Contract packers and component distributors receive small surface-mount parts in plastic shipping tubes, but their customers' placement machines only accept parts in tape. Repacking by hand is slow and lets turned, faulty or missing parts through. They need a tube-fed component taping machine that one operator can load and leave running. It must check each part's outline and contacts, measure it electrically, discard bad parts, confirm every pocket is filled and heat-seal the tape. An emergency stop must not drop the parts in hand.

We build 60 machines a year. We are a special-machine builder with our own metalworking, finishing and electrical assembly. Nearby suppliers offer castings, mouldings, printed parts, extrusions, gears, heat treatment and catalogue automation parts.

| Subject | Target or limit |
|---|---|
| Component | 3 x 3 x 2 mm, two contacts underneath |
| Tube | 460 mm long, 6 x 5 mm outside, channel 3.3 x 2.4 mm |
| Tape | EIA-481, 8 mm embossed, 4 mm pitch, bend radius at least 25 mm; cover tape 5.4 mm |
| Reels | supply 559 mm; finished 178 mm, bore 13 mm |
| Output | at least 4,500 parts an hour |
| Tubes in one filling | at least 25 |
| Size, loaded | at most 1,450 wide, 750 deep, 1,600 mm high |
| Mass | at most 270 kg, moved by two people |
| Height of the parts' path | 850 to 1,100 mm |
| Tape step | 4 ± 0.1 mm |
| Cover tape peel force | 0.1 to 1.0 N |
| Services | 230 V single phase, 10 A; air at 6 bar |
| Electrical safety | EN 60204-1 |
| Build cost | at most €30,000 |

---

**Nine jobs in 0.8 seconds**

4,500 parts an hour leaves 0.8 s for each part. I count nine jobs: pick, centre, photograph, reject, test, centre again, check presence, place, and purge anything left on the nozzle. One arm doing them in turn would have under 0.09 s for each, so the jobs must run side by side. That means a turret.

Eight heads are too few for nine jobs. On a 220 mm nozzle circle, sixteen heads would stand 43 mm apart, but a 48 mm camera box beside a 40 mm centring unit needs 44 mm. Twelve heads stand 57 mm apart and leave three stations idle. I take twelve, in 30 degree steps.

All nozzles have to dip at their stations. Separate actuators would multiply valves and adjustments, so the whole turret sinks 5 mm. Raised, a 2 mm part clears the track's walls, which stand 2 mm above the lowered nozzle tips, by 1 mm.

The cost limit decides the drive. A bought cam indexer holds its position well, but it is expensive and still needs a separate lift. I use a Geneva wheel and a face cam on one shaft, so that lift and step cannot lose their timing. The cam has the turret fully up at 100 degrees, and the step runs from 105 to 255 degrees. At 150 rpm a turn takes 0.4 s and the step 0.17 s. A 0.1 s pause gives 0.5 s a part, or 7,200 an hour.

The turret's own weight brings it down. The 5 mm fall takes 65 degrees, or 0.072 s, and its peak acceleration is 0.0025 x (π/0.0722)² = 4.7 m/s². That is about half of gravity, so the roller stays on its cam unless friction is high.

The Geneva's centres are 70 mm apart, with a 10 mm roller. Wheel, shaft and cam are 42CrMo4, machined and nitrided, because they rub. The wheel runs in an oil pan below the table, where debris falls away from the parts. The housing is steel plate, milled, screwed and dowelled; at 60 a year a casting pattern would not pay. A 750 W servo drives the shaft through a gearbox, an overload clutch and spur gears. The clutch slips at about 2.5 N m on the cam shaft.

Twelve valves riding on the turret would need rotating wiring. Instead a PEEK stator with a vacuum groove bears on a lapped stainless rotor. Reject and place have ports of their own, which change from vacuum to a puff of air; purge has one for air alone. Each head breathes through a 0.7 mm orifice, so an empty nozzle does not spoil the vacuum for the rest. I estimate 3.4 l/min for each open head, against a 30 l/min pump. At start-up eleven are open and ask for 37 l/min, so the pump must be enlarged unless the first parts prove to hold.

**Getting parts out of a tube**

A tube holds 460/3 = 153 parts, which is 77 s at full speed, so changing tubes must be automatic. Blowing straight from the bottom of the stack would put the stack's weight on the tube being aligned. A shuttle therefore carries the lowest tube 50 mm forward, while its noses push the empty one into trays. Three 10 mm lifters raise the new tube clear of the shuttle's notches and level with the track. Their saddles have an upright rear side, which lets the tube sit at most 0.05 mm too far back. A 45 degree side would allow 0.5 mm, and the track's mouth flares by only 0.3 mm. A clamp holds it and an air nozzle closes on its far end. At the planned cylinder speeds a change takes about 1.3 s.

The stack is 37 tubes, 185 mm high. Air at 0.5 bar drives the parts through a flared brass mouth and along a covered track with eight slanting jets. The track bed is hardened 420 stainless, since every part slides over it. A vacuum hole holds the second part back while the first is picked.

**Where a 559 mm reel goes**

The feeder reaches 750 mm left of the cabinet's centre. A supply reel hung on the right of an 800 mm cabinet would make the machine about 1,700 mm wide. Above the table it would hide the turret. It goes in a recess in the cabinet's front, below the table. The spindle's shaft ends level with the cabinet, as 61 mm more would stick out at knee height; only the reel's clamp stands 2 mm in front.

The tape passes under a sprung dancer and round two 50 mm rollers, which is exactly the permitted 25 mm radius, then up through the table. A friction brake of 0.7 N m gives 0.7/0.27 = 2.6 N on a full reel and 0.7/0.075 = 9.3 N at the core. The dancer takes up that change, and drops to stop the machine when the tape ends.

Friction feed would add up its errors, so pins drive the tape. Each sprocket has 45, and at mid-thickness of the tape the radius is 28.65 mm: 2π x 28.65/45 = 4.00 mm. The pins are 1.49 mm across their corners, in 1.5 mm holes. A stepper turns the outfeed sprocket and a belt turns the infeed one.

The tape stops for every part, so I seal with a stamping shoe and not a hot wheel. Its two 0.5 mm blades are 28 mm long, so each pocket is pressed seven times. A 12 mm cylinder at 5 bar gives 57 N. Less 21 N of return spring, plus 5 N of head weight, that leaves 41 N before seal friction. Without air the spring lifts the hot shoe off the tape. Force and temperature are both adjustable.

**Cabinet and making**

The frame is welded from 45 x 45 x 4 mm steel tube. Bolted extrusion would avoid welding, but costs more in profile and brackets. The 4 mm wall takes M4 threads directly, so panels need no inserts. The table is 15 mm steel, milled flat. It weighs 0.8 x 0.55 x 0.015 x 7,850 = 52 kg; aluminium would save 34 kg, but the mass limit does not ask for it and steel is three times as stiff under the turret. Its top is at 860 mm and the nozzles work at 989 mm.

Panels are 1.5 mm sheet, laser cut, folded and powder coated. Most stands and brackets, and the feeder deck, are milled from 6061; the deck is anodised. Pins and shafts are turned. Nothing needs a mould. Motors, cylinders, linear guides, bearings, cameras and switchgear are bought.

Assembly starts with the frame, floor and side panels, then the reel spindle, dancer, switchgear and table. The indexer is dowelled under the table, and column and quill go in from above. Stations are set on the nozzle circle, followed by feeder and track, sealing column, tape transport and sealing iron. Turret disc and heads come next, then controls, wiring and hoses.

**Check against the brief**

- Output: 7,200 an hour by calculation between tube and reel changes; the sustained rate is to be tested.
- Inspection: to be tested. One camera sees outline and contacts from below, and a second sees each pocket before sealing. Parts that fail the first camera leave at reject, those that fail the electrical test at purge.
- Tubes: met, 37 against at least 25.
- Size: met, 1,296 x 636 x 1,447 mm with reels and monitor, within 1,450 x 750 x 1,600 mm.
- Mass: to be tested. I estimate 210 kg and allow for 240 kg. Four 80 kg casters carry 320 kg if evenly loaded, but the overhanging feeder prevents that. The heaviest caster's share must be worked out, and moving by two people tried.
- Path height: met, 989 mm, between 850 and 1,100 mm.
- Tape step: 4.00 mm nominal; the tolerance is to be tested.
- Peel force: to be tested.
- Component, tube and reel sizes and tape width: met by dimension. The track's channel is 3.3 x 2.4 mm, the magazine 461 mm long inside, the reel recess 650 mm high, the tape groove 8.4 mm wide and the take-up arbor 12.8 mm.
- Bend radius: met, 50/2 = 25 mm at the turning rollers, the dancer roller and the idler before the take-up reel; the sprockets have more. A 32 mm dancer roller would bend the tape to 16 mm and a 24 mm idler to 12 mm. The dancer roller is bored out and closed with a pressed-in end. It weighs 79 g; a solid one would weigh 220 g and hold the dancer down on a full reel. I calculate that the dancer floats 15 to 65 mm up in its 90 mm of travel. Its roller clears the tape-end sensor by 1 mm.
- Services: met on rating. 1,200 W/230 V = 5.2 A, which reaches 10 A only at a power factor of 0.52, and air is regulated to 5 bar.
- Emergency stop: it removes servo torque and drive air, while the vacuum pump stays on. Holding the parts is to be tested.
- EN 60204-1: to be tested. The rear door has an interlock but no lock, so every mains terminal behind it is finger-safe.
- Cost: not costed; the parts list must be priced against €30,000. The Geneva drive, plate housings and catalogue parts serve it.

Some weak spots remain. Guarding is missed: the turret is unguarded so that it can be reached, and the model has no guard yet. Even with the clutch, a jam at mid-step can push with about 65 N at a nozzle, and harder near the ends of the step, so this needs a risk assessment before sale. Before release a clear hinged guard must enclose turret and sealing iron, with a switch that acts like the emergency stop; its openings and the stopping time have to be worked out. The feeder overhangs the cabinet by 350 mm, and its sag must be measured. Feeding from the tube into the track must be tested before release. A 178 mm reel holds only about 2,200 of these deep pockets, so at full speed the operator changes it every 18 minutes, well before the tubes run out. So it cannot be left for a whole filling; the buyer must be asked whether 18 minutes will do or an automatic reel change is needed.

design.py (build123d, millimetres) builds the pieces and their assembly, and ends with product, the parts list, where each made piece names the folder of its shop programs. Its other words: bodies: what moves as one, the first standing still; joins: how the copies of a body hold; joints: a tree, each at 0 in the pose drawn; stops: copies that meet at the end of a range; couples: gears, screws, belts and cables; followers: pushed along until they touch; springs: their two ends; order: each copy with the way it comes from, and how far; show: about six seconds of the product at work; yearly: how many are made in a year; spec: the ratings, loads, sizes and flows of such a product; drives: what moves each axis; tools: tool points with their payload; harnesses: wires and cables with their ends, holds and runs, cut to length; fills: oil, gas, sand, potting or vacuum in a vessel, not drawn. Part 1 of 10:

FILE: design.py
"""Tube-fed component taping machine: tube feeder, twelve-head lifting turret, heat-sealing taper, cabinet."""

from collections import namedtuple
from math import acos, atan2, ceil, cos, degrees, pi, radians, sin, tan

from build123d import *


# Cabinet
WIDTH, DEPTH = 800, 550
TUBE, TUBE_WALL, SHEET = 45, 4, 1.5  # the wall is as thick as the M4 screws that are tapped in it
FRAME_Z, TABLE_Z, TABLE_T = 105, 860, 15
FRAME_TOP = TABLE_Z - TABLE_T
POST_X, POST_Y = (WIDTH - TUBE) / 2, (DEPTH - TUBE) / 2
BAY_W, BAY_D, BAY_H = WIDTH - 2 * TUBE, DEPTH - 2 * TUBE, FRAME_TOP - FRAME_Z - 2 * TUBE
SILL_Z, BAY_Z = FRAME_Z + TUBE, (FRAME_Z + FRAME_TOP) / 2
RECESS_Y = -163
MIDDLE_Y = RECESS_Y + SHEET + TUBE / 2
BACKPLATE_Y, BACKPLATE_T = MIDDLE_Y + TUBE / 2, 4
REEL_UPRIGHT_X, DANCER_UPRIGHT_X = -110, 250
FOOT_PLATE, CASTER_X, CASTER_Y = (180, 165, 12), 270, 150
FAN_YS, FAN_Z, FAN_HOLES = (140, -40), 656, 105
AIR_Y, AIR_Z, AIR_BOX, AIR_BAR = 81, 302, (236, 236, 115), 5
PULL_X, PULL_Z = 187, 748
SUPPLY_X, SUPPLY_Z, SUPPLY_D = -60, 476, 559
DANCER_X, DANCER_Z, DANCER_TRAVEL, DANCER_SENSOR_AT = 298, 670, 90, (260, 700)
DRAG_R, DRAG_D = 44, 12
AIR_UNIT_AT, AIR_HOSE_Y = (115, 328), 21
BLOW_BAR, BLOW_OUTLET, VACUUM_BAR = 0.5, (26, 0, 16), 0.5
MAINS_AT, MAINS_CORD, TAKEUP_CORD, LEAD_HOLE, BOX_PASSAGE = (120, 190), 9, 5.7, 8, 50
GROMMET_D, GROMMETS = 38, ((-178, 60), (-83, 198), (166, -88))
SMALL_GROMMET_D, SMALL_GROMMETS, TAKEUP_LEAD_AT = 22, ((-20, -70), (292, -30)), (-80, 755)
VACUUM_GROMMET_D, VACUUM_HOLE = 16, (4, -54)
TRAY_X, TRAY_Y, TRAY_W, TRAY_FLANGE, TRAY_TIES = -178, 90, 50, 18, tuple(range(270, 761, 70))

# Controls
BOX_X, BOX_Y, BOX_W, BOX_D, BOX_H, BOX_FLOOR_T = 270, 205, 260, 140, 376, 3
SCREEN_AT, CONTROLLER_AT, STOP_AT = (28, 294), (-89, 329), (-90, 266)
BUTTON_XS, BUTTON_H = (-20, 26, 72), 204
ISOLATOR_H, SPEED_KNOB_H, BUZZER_H = 175, 268, 328
MONITOR_X, MONITOR_Y, MONITOR_POST_TOP, MONITOR_Z, MONITOR_TILT = -28, 245, 1084, 1172, 11
TOWER_X, TOWER_Y, TOWER_Z, TOWER_TIER = -210, 196, 1083, 89  # the tower stands clear of the monitor

# Component, tube and EIA-481 8 mm carrier tape
PART, PART_H = 3, 2
WORK_Z = 989
CHANNEL_W, CHANNEL_H, CHANNEL_Z = PART + 0.3, PART_H + 0.4, WORK_Z - PART_H
STICK_L, STICK_W, STICK_H, STICKS = 460, 6, 5, 37
TAPE_W, TAPE_T, TAPE_PITCH, HOLE_EDGE, HOLE_TO_POCKET = 8, 0.3, 4, 1.75, 3.5

# Turret
TURRET_X, TURRET_Y = 78, -81
HEADS, HEAD_R, PORT_R, GUIDE_PIN_R = 12, 110, 21, 96
DISC_D, DISC_Z, DISC_T = 244, 1030, 8
DISC_TOP = DISC_Z + DISC_T
HUB_H, STEM_Z, STEM_L = 13, 998, 54
LIFT, NOZZLE_GIVE = 5, 2.5
CENTRING, CAMERA, REJECT, TEST, PRESENCE, PURGE = (150, 0), 120, 90, 30, -30, 210
CENTRING_Z, JAW_PIVOT, JAW_SPRING_H = 954, (10, 10), 18
CAMERA_Z = 915

# Indexer under the table
GENEVA_CENTRES, GENEVA_ROLLER, GENEVA_STUD, LOCK_R, GENEVA_PLAY = 70, 10, 5, 10.5, 0.04
CRANK_R, GENEVA_R = GENEVA_CENTRES * sin(pi / HEADS), GENEVA_CENTRES * cos(pi / HEADS)
CAM_Y, GEAR_MODULE, CAM_TEETH, SERVO_TEETH = TURRET_Y + GENEVA_CENTRES, 1.5, 58, 34
SERVO_Y = CAM_Y + GEAR_MODULE * (CAM_TEETH + SERVO_TEETH) / 2
GENEVA_Z, CRANK_Z, LOWER_PLATE_Z, QUILL_Z, UPPER_PLATE_Z, LIFT_ROLLER_Z, ENCODER_Z = 660, 675, 684, 680, 724, 766, 803
QUILL_D, QUILL_PLAY, QUILL_BORE, QUILL_TOP, STATOR_Z, ROTOR_Z, VACUUM_Z = 40, 0.04, 28, 1000, 1002, 1012, 619
INDEXER_W, INDEXER_T, INDEXER_YS, INDEXER_DOWEL_Y = 100, 12, (-31, 241), 40
CAM_DWELL, CAM_RISE = 35, 65
BELT_PITCH, TAPE_TEETH = 5, 30

# Tube feeder
SHELF_T, DECK_Z, DECK_T = 6, 968, 10
SHELF_Z, DECK_UNDER = TABLE_Z + SHELF_T, DECK_Z - DECK_T
FEED_X, FEED_LEFT, FEED_RIGHT, FEED_BACK, DECK_FRONT, SHELF_FRONT = -478, -750, -200, 118, -110, -160
STICK_X, SHUTTLE_STROKE = -472, 50
STICK_LEFT, STICK_RIGHT = STICK_X - STICK_L / 2, STICK_X + STICK_L / 2
LINE_Y, STACK_Y = TURRET_Y, TURRET_Y + SHUTTLE_STROKE
STACK_Z, LIFTED_Z, MAGAZINE_Z, MAGAZINE_TOP = 980, CHANNEL_Z - 1, DECK_Z + 6, 1215
RISER_DX, LIFTER_DX, FINGER_DX, REST_DX, SHUTTLE_GUIDE_DX = 156, 145.5, 106, 80, 66
END_LIFTER_X, CROSSBAR_Y = -690, -38
LIFTER_STROKE, CLAMP_STROKE, BLOW_STROKE = 10, 20, 10
TRACK_X, TRACK_STAND_X, PICK_X = -224, -108, TURRET_X - HEAD_R
TRACK_DOWEL_D, TRACK_DOWEL_DEPTH, TRACK_DOWELS = 4, 8, ((-34, 22), (44, 22))
HOSE_LANES, DECK_PASSAGE, SENSOR_LEAD = (4, 28), (-732, 52), (-48.5, 1013)

# Taper
POCKET_Y = TURRET_Y - HEAD_R
HOLE_Y = POCKET_Y - HOLE_TO_POCKET
TAPE_Y = HOLE_Y - HOLE_EDGE + TAPE_W / 2
SPROCKET_XS, AXLE_Z, SPROCKET_R, SPROCKET_PINS = (16, 276), 960, 28.5, 45
TAPE_Z, TAPER_X = AXLE_Z + SPROCKET_R, sum(SPROCKET_XS) / 2
TAPER_BACK, TAPER_BASE_Z, CHEEK_Z, CHEEK_W, CHEEK_YS = -160, 880, 917, 58, (-170, -236)
TAPER_DOWELS = ((-168, -48), (172, -48))
STEPPER_Y, STEPPER_L, STEPPER_HOLES = -112, 104, 47.14
COLUMN_Y, OUTRIGGER_Z = -158, 875
SEAL_X, SEAL_STROKE, POCKET_CAMERA_X = 198, 10, 154
COVER_REEL_X, COVER_REEL_Z, COVER_REEL_D = 360, 1168, 205
COVER_ROLLERS = ((178, 1195), (220, 1185), (233, 1163))
TAKEUP_X, TAKEUP_Z, TAKEUP_D = 457, 970, 178
IDLER_X, IDLER_Z = 338, 958

# ISO metric screws; those in moving metal parts are set with medium thread locker
PITCH = {2: 0.4, 2.5: 0.45, 3: 0.5, 4: 0.7, 5: 0.8, 6: 1, 8: 1.25, 10: 1.5, 12: 1.75, 16: 2}
CLEARANCE = {2: 2.4, 2.5: 2.9, 3: 3.4, 4: 4.5, 5: 5.5, 6: 6.6, 8: 9}
CAP_HEAD = {2: 3.8, 2.5: 4.5, 3: 5.5, 4: 7, 5: 8.5, 6: 10, 8: 13}
HEX_KEY = {2: 1.5, 2.5: 2, 3: 2.5, 4: 3, 5: 4, 6: 5, 8: 6}
SMALL_KEY = {3: 2, 4: 2.5, 5: 3, 6: 4, 8: 5}
NUTS = {3: (5.5, 2.4), 5: (8, 4.7), 16: (24, 14.8)}
STANDARDS = {"Cap": "ISO4762", "Button": "ISO7380", "Countersunk": "ISO10642", "Set": "ISO4026"}
BEARINGS = {"698": (8, 19, 6), "6001": (12, 28, 8), "6002": (15, 32, 9), "6804": (20, 32, 7)}
BEARING_PRESS, PIN_PRESS = 0.01, 0.02
DOWEL_D, DOWEL_L, DOWEL_DEPTH = 6, 24, 15
DOWEL_SEAT, DOWEL_SLIP = DOWEL_D - PIN_PRESS, DOWEL_D + 0.01
DOWEL_FLOAT, DOWEL_SIDE_PLAY = 2, 0.03  # the room along and across the slot that takes the second dowel of a pair
G_EIGHTH, G_QUARTER = 9.73, 13.16
PIPE_PITCH = {G_EIGHTH: 0.907, G_QUARTER: 1.337}

# Material and finish
FRAME_STEEL = ("mild steel S235", "#cfcfcf paint")
PANEL_STEEL = ("steel DC01", "#b9b9ae paint")
PLATED_STEEL = ("mild steel S235", "nickel")
SHAFT_STEEL = ("steel C45", "steel")
HARD_STEEL = ("alloy steel 42CrMo4", "blackened steel")
TOOL_STEEL = ("stainless steel 420", "stainless steel")
STAINLESS = ("stainless steel 304", "stainless steel")
TURNED_STAINLESS = ("stainless steel 303", "stainless steel")
ALUMINIUM = ("aluminium 6061-T6", "aluminium")
SHEET_ALUMINIUM = ("aluminium 5052-H32", "aluminium")
ACETAL = ("acetal (POM)", "white plastic")
GREY_ACETAL = (ACETAL[0], "#b0aeaa plastic")

REAR_EXIT = (0, DEPTH, 0)
ADD, CUT = Mode.ADD, Mode.SUBTRACT
WAYS = {"+X": (1, 0, 0), "-X": (-1, 0, 0), "+Y": (0, 1, 0), "-Y": (0, -1, 0), "+Z": (0, 0, 1), "-Z": (0, 0, -1)}
TURNS = {"+X": (0, 90, 0), "-X": (0, -90, 0), "+Y": (-90, 0, 0), "-Y": (90, 0, 0), "+Z": (0, 0, 0), "-Z": (180, 0, 0)}
SIDES = (-1, 1)


# ---------------------------------------------------------------- Features


def across(axis, height):
    """The sketch plane square to an axis. Its coordinates are (y, z) for X, (x, z) for Y and (x, y) for Z."""
    return {"X": Plane.YZ.offset(height), "Y": Plane.XZ.offset(-height), "Z": Plane.XY.offset(height)}[axis]


def prism(outline, axis, start, end, mode=ADD):
    """Extrudes an outline along an axis; a corner's third number is its radius."""
    with BuildSketch(across(axis, min(start, end))) as section:
        with BuildLine():
            Polyline(*[corner[:2] for corner in outline], close=True)
        make_face()
        for u, v, radius in [corner for corner in outline if len(corner) > 2 and corner[2]]:
            fillet(section.vertices().sort_by_distance((u, v, 0))[0], radius)
    extrude(section.sketch, abs(end - start), dir=WAYS[f"+{axis}"], mode=mode)


def frame(u0, u1, v0, v1, radius=0):
    return [(u0, v0, radius), (u1, v0, radius), (u1, v1, radius), (u0, v1, radius)]


def centred(width, height, radius=0, u=0, v=0):
    return frame(u - width / 2, u + width / 2, v - height / 2, v + height / 2, radius)


def block(xs, ys, zs, mode=ADD):
    """A box. Each size is a (from, to) pair, or one length centred on the origin."""
    spans = [sorted(s) if isinstance(s, tuple) else (-s / 2, s / 2) for s in (xs, ys, zs)]
    with Locations(tuple((a + b) / 2 for a, b in spans)):
        Box(*(b - a for a, b in spans), mode=mode)


def rod(d, axis, start, end, centres=((0, 0),), mode=ADD):
    with BuildSketch(across(axis, min(start, end))) as section:
        with Locations(*centres):
            Circle(d / 2)
    extrude(section.sketch, abs(end - start), dir=WAYS[f"+{axis}"], mode=mode)


def bore(d, axis, start, end, centres=((0, 0),)):
    rod(d, axis, start, end, centres, CUT)


def tapped(d, axis, mouth, end, centres=((0, 0),), pitch=None):
    """A blind thread, with two pitches of core hole beyond it."""
    pitch = pitch or (PITCH | PIPE_PITCH)[d]
    bore(d, axis, mouth, end, centres)
    bore(round(d - pitch, 1), axis, end, end + (2 if end > mouth else -2) * pitch, centres)


def slot(length, width, axis, start, end, centres=((0, 0),), angle=0, mode=CUT):
    with BuildSketch(across(axis, start)) as section:
        with Locations(*centres):
            SlotOverall(length, width, rotation=angle)
    extrude(section.sketch, end - start, dir=WAYS[f"+{axis}"], mode=mode)


def hexagon(flats, start, end, mode=ADD):
    prism(circle_of(6, flats / 2 / cos(pi / 6)), "Z", start, end, mode)


def revolved(profile, mode=ADD):
    """Revolves (radius, z) corners about Z."""
    with BuildSketch(Plane.XZ) as section:
        with BuildLine():
            Polyline(*profile, close=True)
        make_face()
    revolve(section.sketch, Axis.Z, mode=mode)


def turned(start, *steps, hole=0, edge=0):
    """A stepped round body along Z. A step is (d, to) or, for a cone, (d, end d, to); edge chamfers both ends."""
    profile, z = [], start
    for step in steps:
        profile += [c for c in ((step[0] / 2, z), (step[-2] / 2, step[-1])) if c not in profile]
        z = step[-1]
    if edge:
        first, last = profile[0][0], profile[-1][0]
        profile = [(first - edge, start), (first, start + edge), *profile[1:-1], (last, z - edge), (last - edge, z)]
    revolved([(hole / 2, start), *profile, (hole / 2, z)])


def folded(path, axis, start, end, thick=SHEET, radius=None):
    """Bent sheet. The path is one face of it, and the metal lies to its left."""
    radius = radius or thick
    points = [Vector(*corner) for corner in path]
    runs = [(b - a).normalized() for a, b in zip(points, points[1:])]
    near, far = [], []
    for point, before, after in zip(points, runs[:1] + runs, runs + runs[-1:]):
        turn = before.cross(after).Z
        other = point + Vector(0, 0, 1).cross(before + after) * (thick / (1 + before.dot(after)))
        radii = (0, 0) if abs(turn) < 1e-6 else (radius + thick, radius) if turn > 0 else (radius, radius + thick)
        near.append((point.X, point.Y, radii[0]))
        far.append((other.X, other.Y, radii[1]))
    prism(near + far[::-1], axis, start, end)


def pan(length, width, height, thick=SHEET):
    """A sheet on z = 0 with four flanges folded up, and relieved corners."""
    for axis, span, run in (("Y", length / 2, width / 2), ("X", width / 2, length / 2)):
        folded([(-span, height), (-span, 0), (span, 0), (span, height)], axis, 2 * thick - run, run - 2 * thick, thick)


def polar(radius, angle):
    return radius * cos(radians(angle)), radius * sin(radians(angle))


def circle_of(count, radius, first=0):
    return [polar(radius, first + 360 * k / count) for k in range(count)]


def grid(*axes):
    """Every combination of the coordinates; each is one number or a tuple of them."""
    points = [()]
    for values in axes:
        points = [(*point, v) for point in points for v in (values if isinstance(values, tuple) else (values,))]
    return points


def pair(half, middle=0):
    return middle - half, middle + half


def level(points, z):
    return [(x, y, z) for x, y in points]


# ---------------------------------------------------------------- Parts list and fastenings

PIECES, PLACES, BODY_OF, SCREWS, JOINS = {}, {}, {}, [], []
Screw = namedtuple("Screw", "copy kind d length place through tapped against sink deeper leave")


def at(x, y, z, way="+Z", spin=0):
    """A place whose own Z points along way, spun about it."""
    return Pos(x, y, z) * Rot(*TURNS[way]) * Rot(0, 0, spin)


def copies(name):
    return [f"{name}-{k + 1}" for k in range(len(PLACES[name]))] if name in PLACES else [name]


def place_of(copy):
    name, _, number = copy.rpartition("-")
    return PLACES[name][int(number) - 1]


def point_on(place, point=(0, 0, 0)):
    return [round(v, 4) for v in (place * Pos(*point)).position]


def way_on(place, way="+Z"):
    return [round(v, 6) for v in (place * Pos(*WAYS[way])).position - place.position]


def on_each(name, *offsets):
    return [place * offset for place in PLACES[name] for offset in offsets or [Pos(0, 0, 0)]]


def listed(name, entry, places, body):
    places = places if isinstance(places, list) else [places]
    PIECES.setdefault(name, entry)
    for k, place in enumerate(places):
        PLACES.setdefault(name, []).append(place)
        BODY_OF[copies(name)[-1]] = body if isinstance(body, str) else body[k * len(body) // len(places)]
    return copies(name)[-len(places):]


def made(name, stock, places, body="frame", **more):
    return listed(name, {"folder": name.lower().replace(" ", "_"), "material": stock[0], "finish": stock[1], **more}, places, body)


def bought(name, article, finish, grams, places, body="frame", **more):
    return listed(name, {"bought": article, "finish": finish, "grams": grams, **more}, places, body)


def standard(name, article, places, body="frame"):
    return listed(name, {"bought": article}, places, body)


def anodised(colour):
    return ALUMINIUM[0], f"{colour} anodised aluminium"


def thread(male, d, start, end, pitch=None):
    """A thread between two points, or between two heights on the piece's Z."""
    start, end = (list(v) if isinstance(v, (tuple, list)) else [0, 0, v] for v in (start, end))
    return {"male": male, "d": d, "pitch": pitch or (PITCH | PIPE_PITCH)[d], "from": start, "to": end}


def partner(name, k, count):
    """The copy of a piece that goes with the k-th of count others."""
    found = name if isinstance(name, list) else copies(name)
    return found[k * len(found) // count]


def join(first, second, how):
    firsts = first if isinstance(first, list) else copies(first)
    JOINS.extend([copy, partner(second, k, len(firsts)), how] for k, copy in enumerate(firsts))


def screws(on, d, length, points, side, into, via=(), kind="Cap", sink=0, deeper=0, grip=0, leave=()):
    """Screws whose heads bear at points of the piece on, and look toward side. They pass via others into a tapped one.
    sink is the depth of the counterbore, deeper carries the thread on. A set screw is tapped in on, and bears on into.
    grip is the length before a bought unit's thread begins; leave lists the further moves out of a closed room."""
    holders = copies(on)
    for k, holder in enumerate(holders):
        target = partner(into, k, len(holders))
        passed = [c for c in (holder, *(partner(v, k, len(holders)) for v in via)) if c != target]
        for point in points:
            place = place_of(holder) * at(*point, side)
            copy, = standard(f"{kind} screw M{d}x{length}", f"{STANDARDS[kind]} M{d}x{length}", place, BODY_OF[holder])
            through, threaded = ([], holder) if kind == "Set" else (passed, target)
            SCREWS.append(Screw(copy, kind, d, length, place, through, threaded, target, sink, deeper, leave))
            unit = PIECES[threaded.rpartition("-")[0]]
            if "bought" in unit:
                local = place_of(threaded).inverse() * place
                tap = thread(False, d, point_on(local, (0, 0, -grip)), point_on(local, (0, 0, -length - 2 * PITCH[d] * (kind != "Set"))))
                unit["threads"] = [t for t in unit.get("threads", []) if t != tap] + [tap]


def ports(name, fittings, wall=None):
    """Lists in a piece the threads that these bought fittings screw into; wall is its thickness where they go right through."""
    for fitting in fittings:
        male, = PIECES[fitting.rpartition("-")[0]]["threads"]
        local = PLACES[name][0].inverse() * place_of(fitting)
        PIECES[name].setdefault("threads", []).append(thread(False, male["d"], point_on(local, male["from"]), point_on(local, (0, 0, -wall) if wall else male["to"]), male["pitch"]))


def screw_holes(name):
    """Cuts the clearance holes, counterbores and tapped holes that the screws of a piece need."""
    holes = {}
    for copy in copies(name):
        for s in SCREWS:
            r, pitch = s.d / 2, PITCH[s.d]
            if copy == s.tapped and s.kind == "Set":
                wall = [(r, s.sink + 1), (r, -s.length - r)]
            elif copy == s.tapped:
                end = -s.length - s.deeper - 2 * pitch
                wall = [(r, 0), (r, end), (r - pitch / 2, end), (r - pitch / 2, end - 2 * pitch)]
            elif copy in s.through:
                clear, seat = CLEARANCE[s.d] / 2, CAP_HEAD[s.d] / 2 + (0.25 if s.d < 4 else 0.5)
                mouth = [(seat, s.sink + 0.5), (seat, 0), (clear, 0)] if s.sink else [(clear, 0)]
                if s.kind == "Countersunk":
                    mouth = [(1.12 * s.d, 0), (clear, clear - 1.12 * s.d)]
                wall = [*mouth, (clear, -s.length)]
            else:
                continue
            local = place_of(copy).inverse() * s.place
            holes.setdefault(tuple(wall), {})[(*point_on(local), *way_on(local))] = local
    for wall, places in holes.items():
        with BuildPart(mode=Mode.PRIVATE) as tool:
            revolved([(0, wall[0][1]), *wall, (0, wall[-1][1])])
        with Locations(*places.values()):
            add(tool.part, mode=CUT)


def placed(name, piece):
    return [place * piece for place in PLACES[name]]


# ---------------------------------------------------------------- Standard parts


def make_screw(kind, d, length):
    with BuildPart() as p:
        tip = (0.76 * d, d, 0.12 * d - length)
        if kind == "Cap":
            turned(-length, tip, (d, 0), (CAP_HEAD[d], 0.9 * d), (CAP_HEAD[d], 0.9 * CAP_HEAD[d], d))
            hexagon(HEX_KEY[d], 0.45 * d, d, CUT)
        elif kind == "Button":
            turned(-length, tip, (d, 0), (1.9 * d, 0.1 * d), (1.9 * d, 1.6 * d, 0.3 * d), (1.6 * d, 0.9 * d, 0.55 * d))
            hexagon(SMALL_KEY[d], 0.15 * d, d, CUT)
        elif kind == "Countersunk":
            turned(-length, tip, (d, -0.62 * d), (d, 2.24 * d, 0))
            hexagon(SMALL_KEY[d], -0.45 * d, 0, CUT)
        else:
            turned(-length, tip, (d, 0))
            hexagon(d / 2, -0.45 * d, 0, CUT)
    return p.part


def make_nut(d):
    flats, height = NUTS[d]
    with BuildPart() as p:
        hexagon(flats, 0, height)
        bore(d, "Z", 0, height)
    return p.part


def make_ring(outside, inside, length):
    """Springs, bushes and spacers."""
    with BuildPart() as p:
        turned(0, (outside, length), hole=inside)
    return p.part


def make_o_ring(inside, cord):
    with BuildPart() as p:
        Torus((inside + cord) / 2, cord / 2)
    return p.part


def make_dowel(d, length):
    with BuildPart() as p:
        turned(0, (d, length), edge=0.1 * d)
    return p.part


def make_bearing_ring(number, inner):
    d, outside, width = BEARINGS[number]
    race = d + 0.32 * (outside - d)
    return make_ring(race, d, width) if inner else make_ring(outside, race + 0.6, width)


def seat_d(number):
    return BEARINGS[number][1] - BEARING_PRESS


def bearing_seat(number, start, centre=(0, 0)):
    bore(seat_d(number), "Z", start, start + BEARINGS[number][2], [centre])


def bearing(number, place, housing, shaft, pressed=("outer", "inner")):
    """A ball bearing in its housing and on its shaft. One that is pressed on both rings has C3 clearance."""
    # Only the seat has its interference drawn: a pressed journal is a j5 fit, drawn at its nominal size
    for ring, seat in (("outer", housing), ("inner", shaft)):
        copy = standard(f"Bearing {number} {ring}", f"BEARING {number}", place, BODY_OF[seat])
        if ring in pressed:
            join(copy, seat, "press")


def locating_dowels(host, *faces):
    """Dowels pressed half way into these faces of each copy of a piece."""
    join(standard("Locating dowel", f"ISO2338 {DOWEL_D}x{DOWEL_L}", on_each(host, *[face * Pos(0, 0, -DOWEL_L / 2) for face in faces])), host, "press")


def dowel_slot(d, start, end, centre):
    """It lies along X, toward the dowel in the round hole: it sets the angle, and leaves their distance free."""
    slot(d + DOWEL_FLOAT, d + DOWEL_SIDE_PLAY, "Z", start, end, [centre])


POST_D, POST_EYE = 4, 5


def make_spring_post():
    with BuildPart() as p:
        turned(-5, (3, 0), (POST_D, POST_EYE + 3), edge=0.3)
        bore(1.5, "X", -POST_D, POST_D, [(0, POST_EYE)])
    return p.part


def spring_post(host, seat):
    """A post whose eye takes the hook of an extension spring."""
    ports(host, bought("Spring post", "spring post M3, 4 x 8, with eye", "steel", 1, on_each(host, seat), BODY_OF[f"{host}-1"], threads=[thread(True, 3, 0, -5)]))


def make_key(width, length):
    """DIN 6885 A, lying along Z, with its middle at the origin."""
    with BuildPart() as p:
        slot(length, width, "X", -width / 2, width / 2, angle=90, mode=ADD)
    return p.part


def pulley_d(teeth):
    """Tip diameter of an HTD 5M pulley."""
    return teeth * BELT_PITCH / pi - 1.14


def pulley(teeth, width, hole):
    tip = pulley_d(teeth)
    turned(0, (tip + 5, 1), (tip, 1 + width), (tip + 5, 2 + width), hole=hole)
    bore(3, "Z", 1, 1 + width, circle_of(teeth, tip / 2 - 0.6))


def make_belt(first_teeth, second_teeth, centres, width):
    """The back of a timing belt, from a pulley at the origin to one along +X."""
    first, second = pulley_d(first_teeth) / 2, pulley_d(second_teeth) / 2
    lean = (first - second) / centres
    rise = (1 - lean**2) ** 0.5
    with BuildPart() as p:
        for back, mode in ((1.7, ADD), (0, CUT)):
            a, b = first + back, second + back
            with BuildSketch():
                with BuildLine():
                    large = ThreePointArc((a * lean, a * rise), (-a, 0), (a * lean, -a * rise))
                    small = ThreePointArc((centres + b * lean, -b * rise), (centres + b, 0), (centres + b * lean, b * rise))
                    Line(large @ 1, small @ 0)
                    Line(small @ 1, large @ 0)
                make_face()
            extrude(amount=width, dir=WAYS["+Z"], mode=mode)
    return p.part


CYLINDER_HEAD, PISTON_L = 6, 5


def chamber_ends(stroke):
    return -CYLINDER_HEAD - PISTON_L - stroke, -CYLINDER_HEAD


def cylinder_bore(piston, shank, stroke, centres=((0, 0),)):
    """The inside of an air cylinder whose rod leaves the face z = 0 toward +Z."""
    bore(shank, "Z", -CYLINDER_HEAD, 0, centres)
    bore(piston, "Z", *chamber_ends(stroke), centres)


def make_piston_rod(piston, shank, reach, screw_d, screw_l):
    """Piston and rod, run fully out; reach is the rod's length beyond the cylinder, without its threaded end."""
    with BuildPart() as p:
        turned(-CYLINDER_HEAD - PISTON_L, (piston - 0.06, -CYLINDER_HEAD), (shank - 0.06, reach), (screw_d, reach + screw_l))
    return p.part


def make_guide_rail(name, width, height, length):
    """A miniature profile rail along Y, standing on z = 0."""
    with BuildPart() as p:
        block(width, length, (0, height))
        for side in SIDES:
            block(pair(0.8, side * width / 2), length, (height - 2.6, height - 1.2), CUT)
        screw_holes(name)
    return p.part


def make_guide_block(name, rail_width, rail_height, width, length, height):
    with BuildPart() as p:
        block(width, length, (2.5, height))
        block(rail_width + 0.06, length, (0, rail_height + 0.03), CUT)
        for side in SIDES:
            block(pair(0.7, side * rail_width / 2), length, (rail_height - 2.57, rail_height - 1.23))
        screw_holes(name)
    return p.part


def make_coupling(name, d, length, hole):
    with BuildPart() as p:
        turned(0, (d, length), hole=hole, edge=0.5)
        for k in range(-2, 3):
            z = length / 2 + 1.6 * k
            revolved([(d / 2 - 2, z - 0.2), (d / 2, z - 0.2), (d / 2, z + 0.2), (d / 2 - 2, z + 0.2)], CUT)
        screw_holes(name)
    return p.part


# ---------------------------------------------------------------- Frame and cabinet

CORNERS = grid(SIDES, SIDES)
LOW_RAIL_Z, HIGH_RAIL_Z = FRAME_Z + TUBE / 2, FRAME_TOP - TUBE / 2


def frame_tube(name, axis, length, passages=()):
    with BuildPart() as p:
        prism(centred(TUBE, TUBE, 4), axis, -length / 2, length / 2)
        prism(centred(TUBE - 2 * TUBE_WALL, TUBE - 2 * TUBE_WALL), axis, -length / 2, length / 2, CUT)
        for passage in passages:
            bore(LEAD_HOLE, "Y", -TUBE / 2, TUBE / 2, [passage])
        screw_holes(name)
    return p.part


def make_frame_post():
    return frame_tube("Frame post", "Z", FRAME_TOP - FRAME_Z)


def make_front_rail():
    return frame_tube("Front rail", "X", BAY_W)


def make_rear_rail():
    return frame_tube("Rear rail", "X", BAY_W)


def make_middle_rail():
    return frame_tube("Middle rail", "X", BAY_W)


def make_side_rail():
    return frame_tube("Side rail", "Y", BAY_D)


def make_frame_upright():
    return frame_tube("Frame upright", "Z", BAY_H, [(DANCER_SENSOR_AT[0] - DANCER_UPRIGHT_X, DANCER_SENSOR_AT[1] - BAY_Z)])


def make_post_cap():
    side, thick = TUBE - 2 * TUBE_WALL - 0.2, 12
    with BuildPart() as p:
        prism(centred(side, side, 2), "Z", -thick, 0)
        screw_holes("Post cap")
    return p.part


def make_foot_plate():
    """Its origin is under the post; turned over, it serves the other hand."""
    length, width, thick = FOOT_PLATE
    with BuildPart() as p:
        prism(frame(-TUBE / 2, length - TUBE / 2, -TUBE / 2, width - TUBE / 2, 4), "Z", -thick / 2, thick / 2)
        bore(16, "Z", -thick, thick)
        screw_holes("Foot plate")
    return p.part


FOOT_PLATE_Z = FRAME_Z - FOOT_PLATE[2]
made("Frame post", FRAME_STEEL, [Pos(i * POST_X, j * POST_Y, BAY_Z) for i, j in CORNERS])
made("Front rail", FRAME_STEEL, Pos(0, -POST_Y, LOW_RAIL_Z))
made("Rear rail", FRAME_STEEL, [Pos(0, POST_Y, LOW_RAIL_Z), Pos(0, POST_Y, HIGH_RAIL_Z) * Rot(0, 180, 0)])
made("Middle rail", FRAME_STEEL, [Pos(0, MIDDLE_Y, z) for z in (LOW_RAIL_Z, HIGH_RAIL_Z)])
made("Side rail", FRAME_STEEL, [at(i * POST_X, 0, z, way, 90 + 90 * i) for i in SIDES for z, way in ((LOW_RAIL_Z, "+Z"), (HIGH_RAIL_Z, "-Z"))])
made("Frame upright", FRAME_STEEL, [Pos(x, MIDDLE_Y, BAY_Z) for x in (REEL_UPRIGHT_X, DANCER_UPRIGHT_X)])
made("Post cap", FRAME_STEEL, [Pos(i * POST_X, j * POST_Y, FRAME_TOP) for i, j in CORNERS])
made("Foot plate", FRAME_STEEL, [Pos(i * POST_X, j * POST_Y, FRAME_Z - FOOT_PLATE[2] / 2) * Rot(90 + 90 * j, 90 + 90 * i, 0) for i, j in CORNERS], threads=[thread(False, 16, *pair(FOOT_PLATE[2] / 2))])
# MIG fillet welds
join("Foot plate", "Frame post", "weld")
join("Post cap", "Frame post", "weld")
join(["Frame post-1", "Frame post-3"], "Front rail", "weld")
for rail in (1, 2):
    join(["Frame post-2", "Frame post-4"], f"Rear rail-{rail}", "weld")
    join(["Frame post-1", "Frame post-2", f"Middle rail-{rail}"], f"Side rail-{rail}", "weld")
    join(["Frame post-3", "Frame post-4", f"Middle rail-{rail}"], f"Side rail-{rail + 2}", "weld")
    join("Frame upright", f"Middle rail-{rail}", "weld")


def make_levelling_foot():
    with BuildPart() as p:
        turned(0, (100, 16), (100, 94, 20), (72, 30, 42), (16, 135))
        hexagon(24, 44, 58)
    return p.part


CASTER_TRAIL, CASTER_DROP = 22, 60


def make_caster_fork():
    with BuildPart() as p:
        prism([(-18, -16), (20, -16), (CASTER_TRAIL + 10, -CASTER_DROP - 9, 7), (CASTER_TRAIL - 14, -CASTER_DROP - 9, 7), (-18, -36)], "Y", -16, 16)
        block(100, 26, (-80, -20), CUT)
        turned(-16, (40, -10), (46, -4))
        prism(centred(82, 68, 6), "Z", -4, 0)
        rod(8, "Y", -18, 18, [(CASTER_TRAIL, -CASTER_DROP)])
        screw_holes("Caster fork")
    return p.part


def make_caster_wheel():
    with BuildPart() as p:
        turned(-12, (54, 12), hole=8, edge=2)
    return p.part


CASTER = "swivel plate caster 54 mm, 80 kg"
bought("Levelling foot", "levelling foot M16 x 100", "chrome", 900, [Pos(i * POST_X, j * POST_Y, 0) for i, j in CORNERS], threads=[thread(True, 16, 60, 135)])
standard("Foot nut", "ISO4032 M16", on_each("Levelling foot", Pos(0, 0, FOOT_PLATE_Z - NUTS[16][1])))
bought("Caster fork", CASTER, "#b8a020 paint", 330, [Pos(i * CASTER_X, j * CASTER_Y, FOOT_PLATE_Z) for i, j in CORNERS])
bought("Caster wheel", CASTER, "#d8d8d0 plastic", 70, on_each("Caster fork", at(CASTER_TRAIL, 0, -CASTER_DROP, "-Y")))
screws("Caster fork", 6, 14, grid(pair(32), pair(25), -4), "-Z", "Foot plate", deeper=3)


TABLE_CORNER, TABLE_CHAMFER, INDEXER_SIDE_XS = 6, 0.5, pair((INDEXER_W + INDEXER_T) / 2)
TAPER_DOWEL_HOLE, TAPER_DOWEL_SLOT = ((TAPER_X + x, TAPER_BACK + y) for x, y in TAPER_DOWELS)
TAPE_SLOT = centred(14, 50, 4, -55, TAPE_Y)  # the slanting tape clears both its edges and the taper base


def table_chamfers(span):
    """The sections, as (across, z), that chamfer both rims of two opposite sides."""
    corner = ((1, 1), (-1 - TABLE_CHAMFER, 1), (1, -1 - TABLE_CHAMFER))
    return [[(side * (span / 2 + u), z + up * v) for u, v in corner] for side in SIDES for up, z in zip(SIDES, (-TABLE_T, 0))]


def make_table():
    with BuildPart() as p:
        prism(centred(WIDTH, DEPTH, TABLE_CORNER), "Z", -TABLE_T, 0)
        for axis, length, span in (("X", WIDTH, DEPTH), ("Y", DEPTH, WIDTH)):
            for corner in table_chamfers(span):
                prism(corner, axis, -length / 2, length / 2, CUT)
        bore(56, "Z", -TABLE_T, 0, [(TURRET_X, TURRET_Y)])
        prism(TAPE_SLOT, "Z", -TABLE_T, 0, CUT)
        bore(BOX_PASSAGE, "Z", -TABLE_T, 0, [(BOX_X, BOX_Y)])
        bore(GROMMET_D, "Z", -TABLE_T, 0, GROMMETS)
        bore(SMALL_GROMMET_D, "Z", -TABLE_T, 0, SMALL_GROMMETS)
        bore(VACUUM_GROMMET_D, "Z", -TABLE_T, 0, [VACUUM_HOLE])
        bore(12, "Z", -TABLE_T, 0, [(TOWER_X, TOWER_Y)])
        bore(DOWEL_SLIP, "Z", -TABLE_T, 0, [(TURRET_X + x, TURRET_Y + INDEXER_DOWEL_Y) for x in INDEXER_SIDE_XS] + [TAPER_DOWEL_HOLE])
        dowel_slot(DOWEL_D, -TABLE_T, 0, TAPER_DOWEL_SLOT)
        screw_holes("Table")
    return p.part


def make_grommet(d, length, sleeve=0):
    with BuildPart() as p:
        turned(-length, (d, 0), (d + 5, 1.5), hole=d - 4)
        if sleeve:
            turned(-length - sleeve, (d - 1.5, -length), hole=d - 4)
    return p.part


made("Table", ("mild steel S235", "#a9a99f paint"), Pos(0, 0, TABLE_Z))
bought("Table grommet", "push-in cable bush 38 mm", "#a9a99f plastic", 4, [Pos(x, y, TABLE_Z) for x, y in GROMMETS], material="PA6")
bought("Small grommet", "push-in cable bush 22 mm", "#a9a99f plastic", 2, [Pos(x, y, TABLE_Z) for x, y in SMALL_GROMMETS], material="PA6")
bought("Vacuum grommet", "push-in cable bush 16 mm, 15 long", "#a9a99f plastic", 1, Pos(*VACUUM_HOLE, TABLE_Z), material="PA6")
# Every push-in cable bush grips its hole with moulded ribs, which are not drawn
join(copies("Table grommet") + copies("Small grommet") + copies("Vacuum grommet"), "Table", "press")
for cap, (i, j) in zip(copies("Post cap"), CORNERS):
    screws("Table", 8, 25, [(i * POST_X, j * POST_Y, -9)], "+Z", cap, sink=9)
for side, rail in zip(SIDES, ("Side rail-2", "Side rail-4")):
    screws("Table", 4, 14, [(side * POST_X, 0, -7)], "+Z", rail, sink=7)

PANEL_FLANGE, PANEL_GAP, GUARD_WIRE = 20, 2, 1.6
FAN_X = WIDTH / 2 - SHEET - GUARD_WIRE


def side_panel(hand):
    """A pan between the side rails; its X runs down the left panel (hand 1) and up the right one (hand -1)."""
    pan(BAY_H, BAY_D - 2 * PANEL_GAP, PANEL_FLANGE)
    bore(114, "Z", 0, SHEET, [(hand * (BAY_Z - FAN_Z), y) for y in FAN_YS])


def make_left_panel():
    with BuildPart() as p:
        side_panel(1)
        prism(centred(AIR_BOX[0] - 2 * SHEET, AIR_BOX[1] - 2 * SHEET, 1, BAY_Z - AIR_Z, AIR_Y), "Z", 0, SHEET, CUT)
        bore(5, "Z", 0, SHEET, grid(pair(27, BAY_Z - 749), -178))
        screw_holes("Left panel")
    return p.part


def make_right_panel():
    with BuildPart() as p:
        side_panel(-1)
        bore(16.2, "Z", 0, SHEET, [(TAKEUP_LEAD_AT[1] - BAY_Z, TAKEUP_LEAD_AT[0])])
        screw_holes("Right panel")
    return p.part


def make_air_recess():
    with BuildPart() as p:
        pan(*AIR_BOX)
        bore(16, "Z", 0, SHEET, grid(AIR_UNIT_AT[1] - AIR_Z, (AIR_HOSE_Y - AIR_Y, AIR_UNIT_AT[0] - AIR_Y)))  # passages for the hose and the blow regulator
        screw_holes("Air recess")
    return p.part


def make_fan():
    """Frame, struts, motor and seven blades; it blows toward -Z."""
    with BuildPart() as p:
        prism(centred(120, 120, 6), "Z", 0, 25)
        bore(114, "Z", 0, 25)
        rod(48, "Z", 0, 23)
        block(118, 5, (0, 3))
        block(5, 118, (0, 3))
        with Locations(*[Rot(0, 0, 360 * k / 7) * Pos(37, 0, 14) * Rot(35, 0, 0) for k in range(7)]):
            Box(35, 26, 1.5)
        screw_holes("Fan")
    return p.part


def make_fan_guard():
    with BuildPart() as p:
        for angle in (45, 135):
            slot(150, 2, "Z", 0, GUARD_WIRE, angle=angle, mode=ADD)
        for d in range(34, 107, 12):
            turned(1.2, (d + GUARD_WIRE, 1.2 + GUARD_WIRE), hole=d - GUARD_WIRE)
        rod(9, "Z", 0, GUARD_WIRE, grid(pair(FAN_HOLES / 2), pair(FAN_HOLES / 2)))
        screw_holes("Fan guard")
    return p.part


def make_inlet_filter():
    with BuildPart() as p:
        prism(centred(120, 120, 6), "Z", 0, 12)
        bore(112, "Z", 0, 4)
        screw_holes("Inlet filter")
    return p.part


def make_air_unit():
    """Filter-regulator and lubricator side by side; the origin is on the wall behind their ports."""
    stand_off, pitch = -30, 44
    regulator, lubricator = [(stand_off, pitch / 2)], [(stand_off, -pitch / 2)]
    with BuildPart() as p:
        block((-14, 0), 56, 26)
        rod(20, "Y", -46, 46, [(stand_off, 0)])
        rod(38, "Z", -18, 20, regulator + lubricator)
        rod(32, "Z", -72, -18, regulator + lubricator)
        rod(8, "Z", -78, -72, regulator)
        rod(28, "Z", 20, 32, regulator)
        rod(16, "Z", 20, 30, lubricator)
        rod(14, "X", -54, stand_off, [(pitch / 2, -8)])
        bore(8, "Y", -46, 46, [(stand_off, 0)])
        for side in SIDES:
            bore(G_QUARTER, "Y", side * 34, side * 46, [(stand_off, 0)])  # G1/4 outlet and inlet
        bore(6, "X", stand_off, 0)
        bore(G_EIGHTH, "X", -10, 0)  # oil-free branch ahead of the lubricator
        screw_holes("Air unit")
    return p.part


def make_blow_regulator():
    """It is set to 0.5 bar: more would blow components out of the nest and the bins."""
    with BuildPart() as p:
        turned(-7.5, (G_EIGHTH, 0), (13, 8), (15, 32), (12, 34), (15, 46))
        hexagon(13, 0, 6)
        rod(11, "X", 0, BLOW_OUTLET[0], [BLOW_OUTLET[1:]])
        bore(6, "X", 12, BLOW_OUTLET[0], [BLOW_OUTLET[1:]])
        bore(4, "Z", -7.5, 4)
    return p.part


def make_air_gauge():
    with BuildPart() as p:
        turned(0, (30, 36, 4), (36, 16))
        bore(31, "Z", 15, 16)
    return p.part


AIR_UNIT, AIR_WALL_X = "filter-regulator and lubricator G1/4 with gauge, 0.05 to 0.85 MPa", -WIDTH / 2 + AIR_BOX[2]
made("Left panel", PANEL_STEEL, at(-WIDTH / 2, 0, BAY_Z, "+X"))
made("Right panel", PANEL_STEEL, at(WIDTH / 2, 0, BAY_Z, "-X"))
made("Air recess", PANEL_STEEL, at(AIR_WALL_X + SHEET, AIR_Y, AIR_Z, "-X"))
join("Air recess", "Left panel", "weld")
bought("Fan", "fan 120 x 25, 24 V 4 W", "black plastic", 160, [at(-FAN_X, y, FAN_Z, "+X") for y in FAN_YS])
bought("Inlet filter", "fan filter cassette 120", "black plastic", 45, [at(FAN_X, y, FAN_Z, "-X") for y in FAN_YS])
bought("Fan guard", "wire fan guard 120", "chrome", 35, [at(i * FAN_X, y, FAN_Z, way) for i, way in zip(SIDES, ("-X", "+X")) for y in FAN_YS])
bought("Air unit", AIR_UNIT, "#a8a8a8 paint", 520, Pos(AIR_WALL_X, *AIR_UNIT_AT), threads=[thread(False, G_QUARTER, (-30, 46, 0), (-30, 34, 0))])
bought("Outlet fitting", "push-in fitting G1/4 for 8 mm tube", "nickel", 18, on_each("Air unit", at(-30, -46, 0, "-Y")), threads=[thread(True, G_QUARTER, 0, -10.5)])
bought("Blow regulator", "miniature elbow pressure regulator G1/8 for 6 mm tube, 0.2 to 2 bar, with locking knob", "grey plastic", 24, on_each("Air unit", at(0, 0, 0, "+X")), threads=[thread(True, G_EIGHTH, 0, -7.5)])
bought("Hose grommet", "push-in cable bush 16 mm", "#a9a99f plastic", 0.5, at(AIR_WALL_X + SHEET, AIR_HOSE_Y, AIR_UNIT_AT[1], "+X"), material="PA6")
bought("Takeup gland", "cable gland M16 x 1.5", "#b9b9ae plastic", 7, at(WIDTH / 2, *TAKEUP_LEAD_AT, "+X"), threads=[thread(True, 16, 0, -9, 1.5)])
bought("Takeup gland nut", "lock nut M16 x 1.5", "grey plastic", 1, on_each("Takeup gland"), threads=[thread(False, 16, -SHEET, -SHEET - 4, 1.5)])
ports("Air unit", ["Outlet fitting-1", "Blow regulator-1"])
join("Hose grommet", "Air recess", "press")
bought("Air gauge", AIR_UNIT, "#a8a030 plastic", 50, on_each("Air unit", at(-54, 22, -8, "-X")))
screws("Fan guard", 4, 12, grid(pair(FAN_HOLES / 2), pair(FAN_HOLES / 2), GUARD_WIRE + SHEET), "+Z", copies("Fan") + copies("Inlet filter"), [["Left panel-1", "Right panel-1"]], "Button", grip=GUARD_WIRE + SHEET)
screws("Air recess", 4, 8, grid(AIR_UNIT_AT[1] - AIR_Z, pair(20, AIR_UNIT_AT[0] - AIR_Y), 0), "-Z", "Air unit", kind="Button", grip=SHEET)
for panel, end, side, rail in (("Left panel", 1, "-X", 1), ("Left panel", -1, "+X", 2), ("Right panel", -1, "+X", 3), ("Right panel", 1, "-X", 4)):
    screws(panel, 4, 8, grid(end * (BAY_H / 2 - SHEET), pair(212), 13), side, f"Side rail-{rail}", kind="Button",
           leave=((60 if rail < 3 else -60, 0, 0), REAR_EXIT))


def make_recess_wall():
    """The back of the reel recess, with two cheeks and a sill folded forward; the origin is at the foot of its rear face."""
    half, height, cheek, sill = BAY_W / 2 - 0.5, FRAME_TOP - SILL_Z - 1, 70, 74
    with BuildPart() as p:
        folded([(half, -cheek), (half, 0), (-half, 0), (-half, -cheek)], "Z", 2 * SHEET, height)
        folded([(-sill, 0), (0, 0), (0, 20)], "X", 2 * SHEET - half, half - 2 * SHEET)
        bore(22, "Y", -SHEET, 0, [(SUPPLY_X, SUPPLY_Z - SILL_Z)])
        bore(DRAG_D + 3, "Y", -SHEET, 0, [(SUPPLY_X + DRAG_R, SUPPLY_Z - SILL_Z)])
        slot(DANCER_TRAVEL + 12, 16, "Y", -SHEET, 0, [(DANCER_X, DANCER_Z + DANCER_TRAVEL / 2 - SILL_Z)], 90)
        bore(LEAD_HOLE, "Y", -SHEET, 0, [(DANCER_SENSOR_AT[0], DANCER_SENSOR_AT[1] - SILL_Z)])
        screw_holes("Recess wall")
    return p.part


def make_cabinet_floor():
    with BuildPart() as p:
        prism(frame(1 - BAY_W / 2, BAY_W / 2 - 1, MIDDLE_Y - 10, BAY_D / 2 + 16, 3), "Z", 0, SHEET)
        for x in (REEL_UPRIGHT_X, DANCER_UPRIGHT_X):
            prism(centred(TUBE + 3, TUBE + 3, 2, x, MIDDLE_Y), "Z", 0, SHEET, CUT)
        bore(20.2, "Z", 0, SHEET, [MAINS_AT])
        screw_holes("Cabinet floor")
    return p.part


def make_hose_tray():
    """It stands between floor and table; each pair of slots leaves a bridge for a cable tie."""
    with BuildPart() as p:
        pan(TRAY_W, TRAY_L, TRAY_FLANGE)
        slot(10, 4, "Z", 0, SHEET, grid(pair(7), tuple(TRAY_Z - z for z in TRAY_TIES)), 90)
        screw_holes("Hose tray")
    return p.part


def make_cable_gland(d, cable):
    with BuildPart() as p:
        turned(-9, (d, 18), (d + 2, d - 6, 25))
        hexagon(d + 4, 0, 4)
        hexagon(d + 4, 9, 18)
        bore(cable, "Z", -9, 25)
    return p.part


FLOOR_Z = SILL_Z + SHEET
TRAY_L, TRAY_Z = FRAME_TOP - FLOOR_Z, (FRAME_TOP + FLOOR_Z) / 2
made("Recess wall", PANEL_STEEL, Pos(0, RECESS_Y + SHEET, SILL_Z))
made("Cabinet floor", PANEL_STEEL, Pos(0, 0, SILL_Z))
made("Hose tray", ("galvanised steel DX51D", "zinc steel"), at(TRAY_X, TRAY_Y, TRAY_Z, "+Y"))
bought("Mains gland", "cable gland M20 x 1.5", "grey plastic", 10, at(*MAINS_AT, SILL_Z, "-Z"), threads=[thread(True, 20, 0, -9, 1.5)])
bought("Gland nut", "lock nut M20 x 1.5", "grey plastic", 1.5, on_each("Mains gland"), threads=[thread(False, 20, -SHEET, -SHEET - 4, 1.5)])
screws("Recess wall", 4, 8, grid((-335, 0, 335), -SHEET, HIGH_RAIL_Z - SILL_Z), "-Y", "Middle rail-2", kind="Button")
screws("Recess wall", 4, 8, grid(REEL_UPRIGHT_X, -SHEET, (100, 450)), "-Y", "Frame upright-1", kind="Button")
screws("Cabinet floor", 4, 8, grid(pair(320), MIDDLE_Y + 6, SHEET), "+Z", "Middle rail-1", kind="Button")
screws("Cabinet floor", 4, 8, grid(pair(320), BAY_D / 2 + 9, SHEET), "+Z", "Rear rail-1", kind="Button")

for end, way, seat in zip(SIDES, ("+Y", "-Y"), ("Table", "Cabinet floor")):
    screws("Hose tray", 3, 8, grid(pair(12), end * (TRAY_L / 2 - SHEET), 12), way, seat, kind="Button", leave=((0, 0, 50 * end), REAR_EXIT))

DOOR_H, DOOR_FLANGE = BAY_H - 3, 14
DOOR_Z = SILL_Z + DOOR_H / 2
PULL_CUTOUT = (94, 24)


def make_rear_door():
    with BuildPart() as p:
        pan(BAY_W - 2 * PANEL_GAP, DOOR_H, DOOR_FLANGE)
        for side in SIDES:
            prism(centred(*PULL_CUTOUT, 1, side * PULL_X, PULL_Z - DOOR_Z), "Z", 0, SHEET, CUT)
    return p.part


def snap_barbs(length, height):
    """Two ramps that catch behind a sheet lying on z = 0 to -SHEET."""
    for side in SIDES:
        prism([(side * (height / 2 - 0.2), -SHEET), (side * (height / 2 + 0.5), -SHEET), (side * (height / 2 - 0.2), -SHEET - 5)], "X", -length / 2, length / 2)


def make_door_pull():
    length, height = PULL_CUTOUT
    depth, lip = 24, 5  # the fingers hook behind the lip
    with BuildPart() as p:
        prism(centred(length + 8, height + 6, 3), "Z", 0, 2)
        prism(centred(length - 0.2, height - 0.2, 1.5), "Z", -depth - 2, 0)
        prism(centred(length - 4, height - 3.4, 2), "Z", -depth, -1, CUT)
        prism(centred(length - 4, height - 3.4 - lip, 2, 0, lip / 2), "Z", -1, 2, CUT)
        snap_barbs(30, height)
    return p.part


def make_door_fitting(name, length):
    """A magnetic catch or a coded door switch; its nose reaches over the door's flange."""
    with BuildPart() as p:
        prism([(-6, 0), (6, 0), (6, 6), (19.5, 6), (19.5, 16), (-6, 16)], "X", -length / 2, length / 2)
        screw_holes(name)
    return p.part


made("Rear door", PANEL_STEEL, at(0, DEPTH / 2, DOOR_Z, "-Y"), "rear door")
bought("Door pull", "snap-in flush pull 102 x 30", "#a9bccb plastic", 18, [at(x, DEPTH / 2, PULL_Z, "+Y") for x in pair(PULL_X)], "rear door", material="ABS")
join("Door pull", "Rear door", "snap")
bought("Door catch", "magnetic catch 20 N", "white plastic", 30, on_each("Rear rail", *[Pos(x, 1.5, TUBE / 2) for x in pair(270)]))
bought("Door switch", "coded magnetic interlock switch 24 V, 2 NC", "red plastic", 45, place_of("Rear rail-2") * Pos(0, 1.5, TUBE / 2))
screws("Door catch", 4, 20, grid(pair(15), 0, 16), "+Z", "Rear rail")
screws("Door switch", 4, 20, grid(pair(22), 0, 16), "+Z", "Rear rail-2")


# ---------------------------------------------------------------- Carrier supply and dancer

SUPPLY = at(SUPPLY_X, RECESS_Y + 3, SUPPLY_Z, "-Y")
SUPPLY_BLOCK_L, SUPPLY_SEAT, SUPPLY_W, SUPPLY_SHAFT_D, SUPPLY_SHAFT_L = 40, 23, 40, 12, 115  # the shaft ends level with the cabinet
SUPPLY_FLANGE_T, DRAG_LUG_T, DRAG_L = 5, 16, 40
SUPPLY_PIN_D, SUPPLY_PIN_L, SUPPLY_PIN_R, SUPPLY_PIN_Z = 4, 24, 16, SUPPLY_SEAT - 10


def make_supply_block():
    reach = SUPPLY_X - REEL_UPRIGHT_X - TUBE / 2
    with BuildPart() as p:
        block((-reach, 20), 60, (-SUPPLY_BLOCK_L, 0))
        prism([(10, -17.5), (20, -17.5), (20, -10.5, 6.5), (DRAG_R + 12, -10.5, 6), (DRAG_R + 12, 10.5, 6), (20, 10.5, 6.5), (20, 17.5), (10, 17.5)], "Z", -DRAG_LUG_T, 0)
        bore(24, "Z", -SUPPLY_BLOCK_L, 0)
        bearing_seat("6001", -8)
        bearing_seat("6001", -SUPPLY_BLOCK_L)
        bore(DRAG_D, "Z", -DRAG_LUG_T, 0, [(DRAG_R, 0)])
        screw_holes("Supply block")
    return p.part


def make_supply_shaft():
    with BuildPart() as p:
        turned(-SUPPLY_BLOCK_L - 2.5, (16, -SUPPLY_BLOCK_L), (SUPPLY_SHAFT_D, 0), (SUPPLY_SHAFT_D - 0.04, SUPPLY_SHAFT_L), edge=0.8)
        block(SUPPLY_SHAFT_D, (5.5, 7), (6, SUPPLY_SHAFT_L), CUT)
    return p.part


def make_drag_plunger():
    """Its pin rubs on the back of the hub's flange, and brakes the reel with 0.7 N m."""
    with BuildPart() as p:
        turned(0, (7, 4), (DRAG_D, DRAG_L))
        hexagon(6, DRAG_L - 4, DRAG_L, CUT)
    return p.part


def make_supply_hub():
    with BuildPart() as p:
        turned(0, (16, 6), (40, SUPPLY_SEAT - SUPPLY_FLANGE_T), (100, SUPPLY_SEAT), (25, SUPPLY_SEAT + 30), hole=SUPPLY_SHAFT_D, edge=0.5)
        bore(SUPPLY_PIN_D - PIN_PRESS, "Z", SUPPLY_PIN_Z - 1, SUPPLY_SEAT, [(0, -SUPPLY_PIN_R)])
        screw_holes("Supply hub")
    return p.part


def make_supply_reel():
    flange, core = 3, 150
    with BuildPart() as p:
        turned(0, (SUPPLY_D, flange), (core, SUPPLY_W - flange), (SUPPLY_D, SUPPLY_W), hole=25.1)
        prism(frame(-15, 15, 78, 200, 12), "Z", 0, SUPPLY_W, CUT)
        block(SUPPLY_PIN_D + 0.5, (-SUPPLY_PIN_R - 3, 0), (0, SUPPLY_W), CUT)  # the key slot, by which the hub brakes it
    return p.part


def make_supply_clamp():
    with BuildPart() as p:
        turned(0, (100, 5), (60, 25), (100, 30), (45, 54), hole=SUPPLY_SHAFT_D, edge=1)
        screw_holes("Supply clamp")
    return p.part


made("Supply block", ALUMINIUM, SUPPLY, threads=[thread(False, DRAG_D, (DRAG_R, 0, 0), (DRAG_R, 0, -DRAG_LUG_T))])
bought("Drag plunger", "spring plunger M12 with acetal pin and locking patch, 80 N", "steel", 22, SUPPLY * at(DRAG_R, 0, SUPPLY_SEAT - SUPPLY_FLANGE_T, "-Z"), threads=[thread(True, DRAG_D, 4, DRAG_L)])
made("Supply shaft", TURNED_STAINLESS, SUPPLY, "supply reel")
made("Supply hub", ALUMINIUM, SUPPLY, "supply reel")
standard("Supply drive pin", f"ISO2338 {SUPPLY_PIN_D}x{SUPPLY_PIN_L}", SUPPLY * Pos(0, -SUPPLY_PIN_R, SUPPLY_PIN_Z), "supply reel")
join("Supply drive pin", "Supply hub", "press")
bought("Supply reel", "paperboard carrier tape reel 22 inch", "#b0a45e paint", 900, SUPPLY * Pos(0, 0, SUPPLY_SEAT), "supply reel", prop=True)
made("Supply clamp", ALUMINIUM, SUPPLY * Pos(0, 0, SUPPLY_SEAT + SUPPLY_W), "supply reel")
for z in (-8, -SUPPLY_BLOCK_L):
    bearing("6001", SUPPLY * Pos(0, 0, z), "Supply block-1", "Supply shaft-1")
screws("Supply block", 4, 30, grid(-2.5, pair(22), pair(11, -SUPPLY_BLOCK_L / 2)), "+X", "Frame upright-1", sink=22.5)
screws("Supply hub", 5, 6, [(0, 11.5, 12)], "+Y", "Supply shaft", kind="Set", sink=9)
screws("Supply clamp", 5, 6, [(0, 11.5, 44)], "+Y", "Supply shaft", kind="Set", sink=11)

# The tape leaves the top of the reel, passes under the dancer and rises plumb to the right turning roller.
# The brake gives it 2.6 N (full reel) to 9.3 N (core), on which the dancer floats 15 to 65 mm up against its weight and its spring.
# When the tape ends or tears the dancer drops, and its flag cuts the sensor's beam.
DANCER = at(DANCER_X, BACKPLATE_Y, DANCER_Z, "-Y")
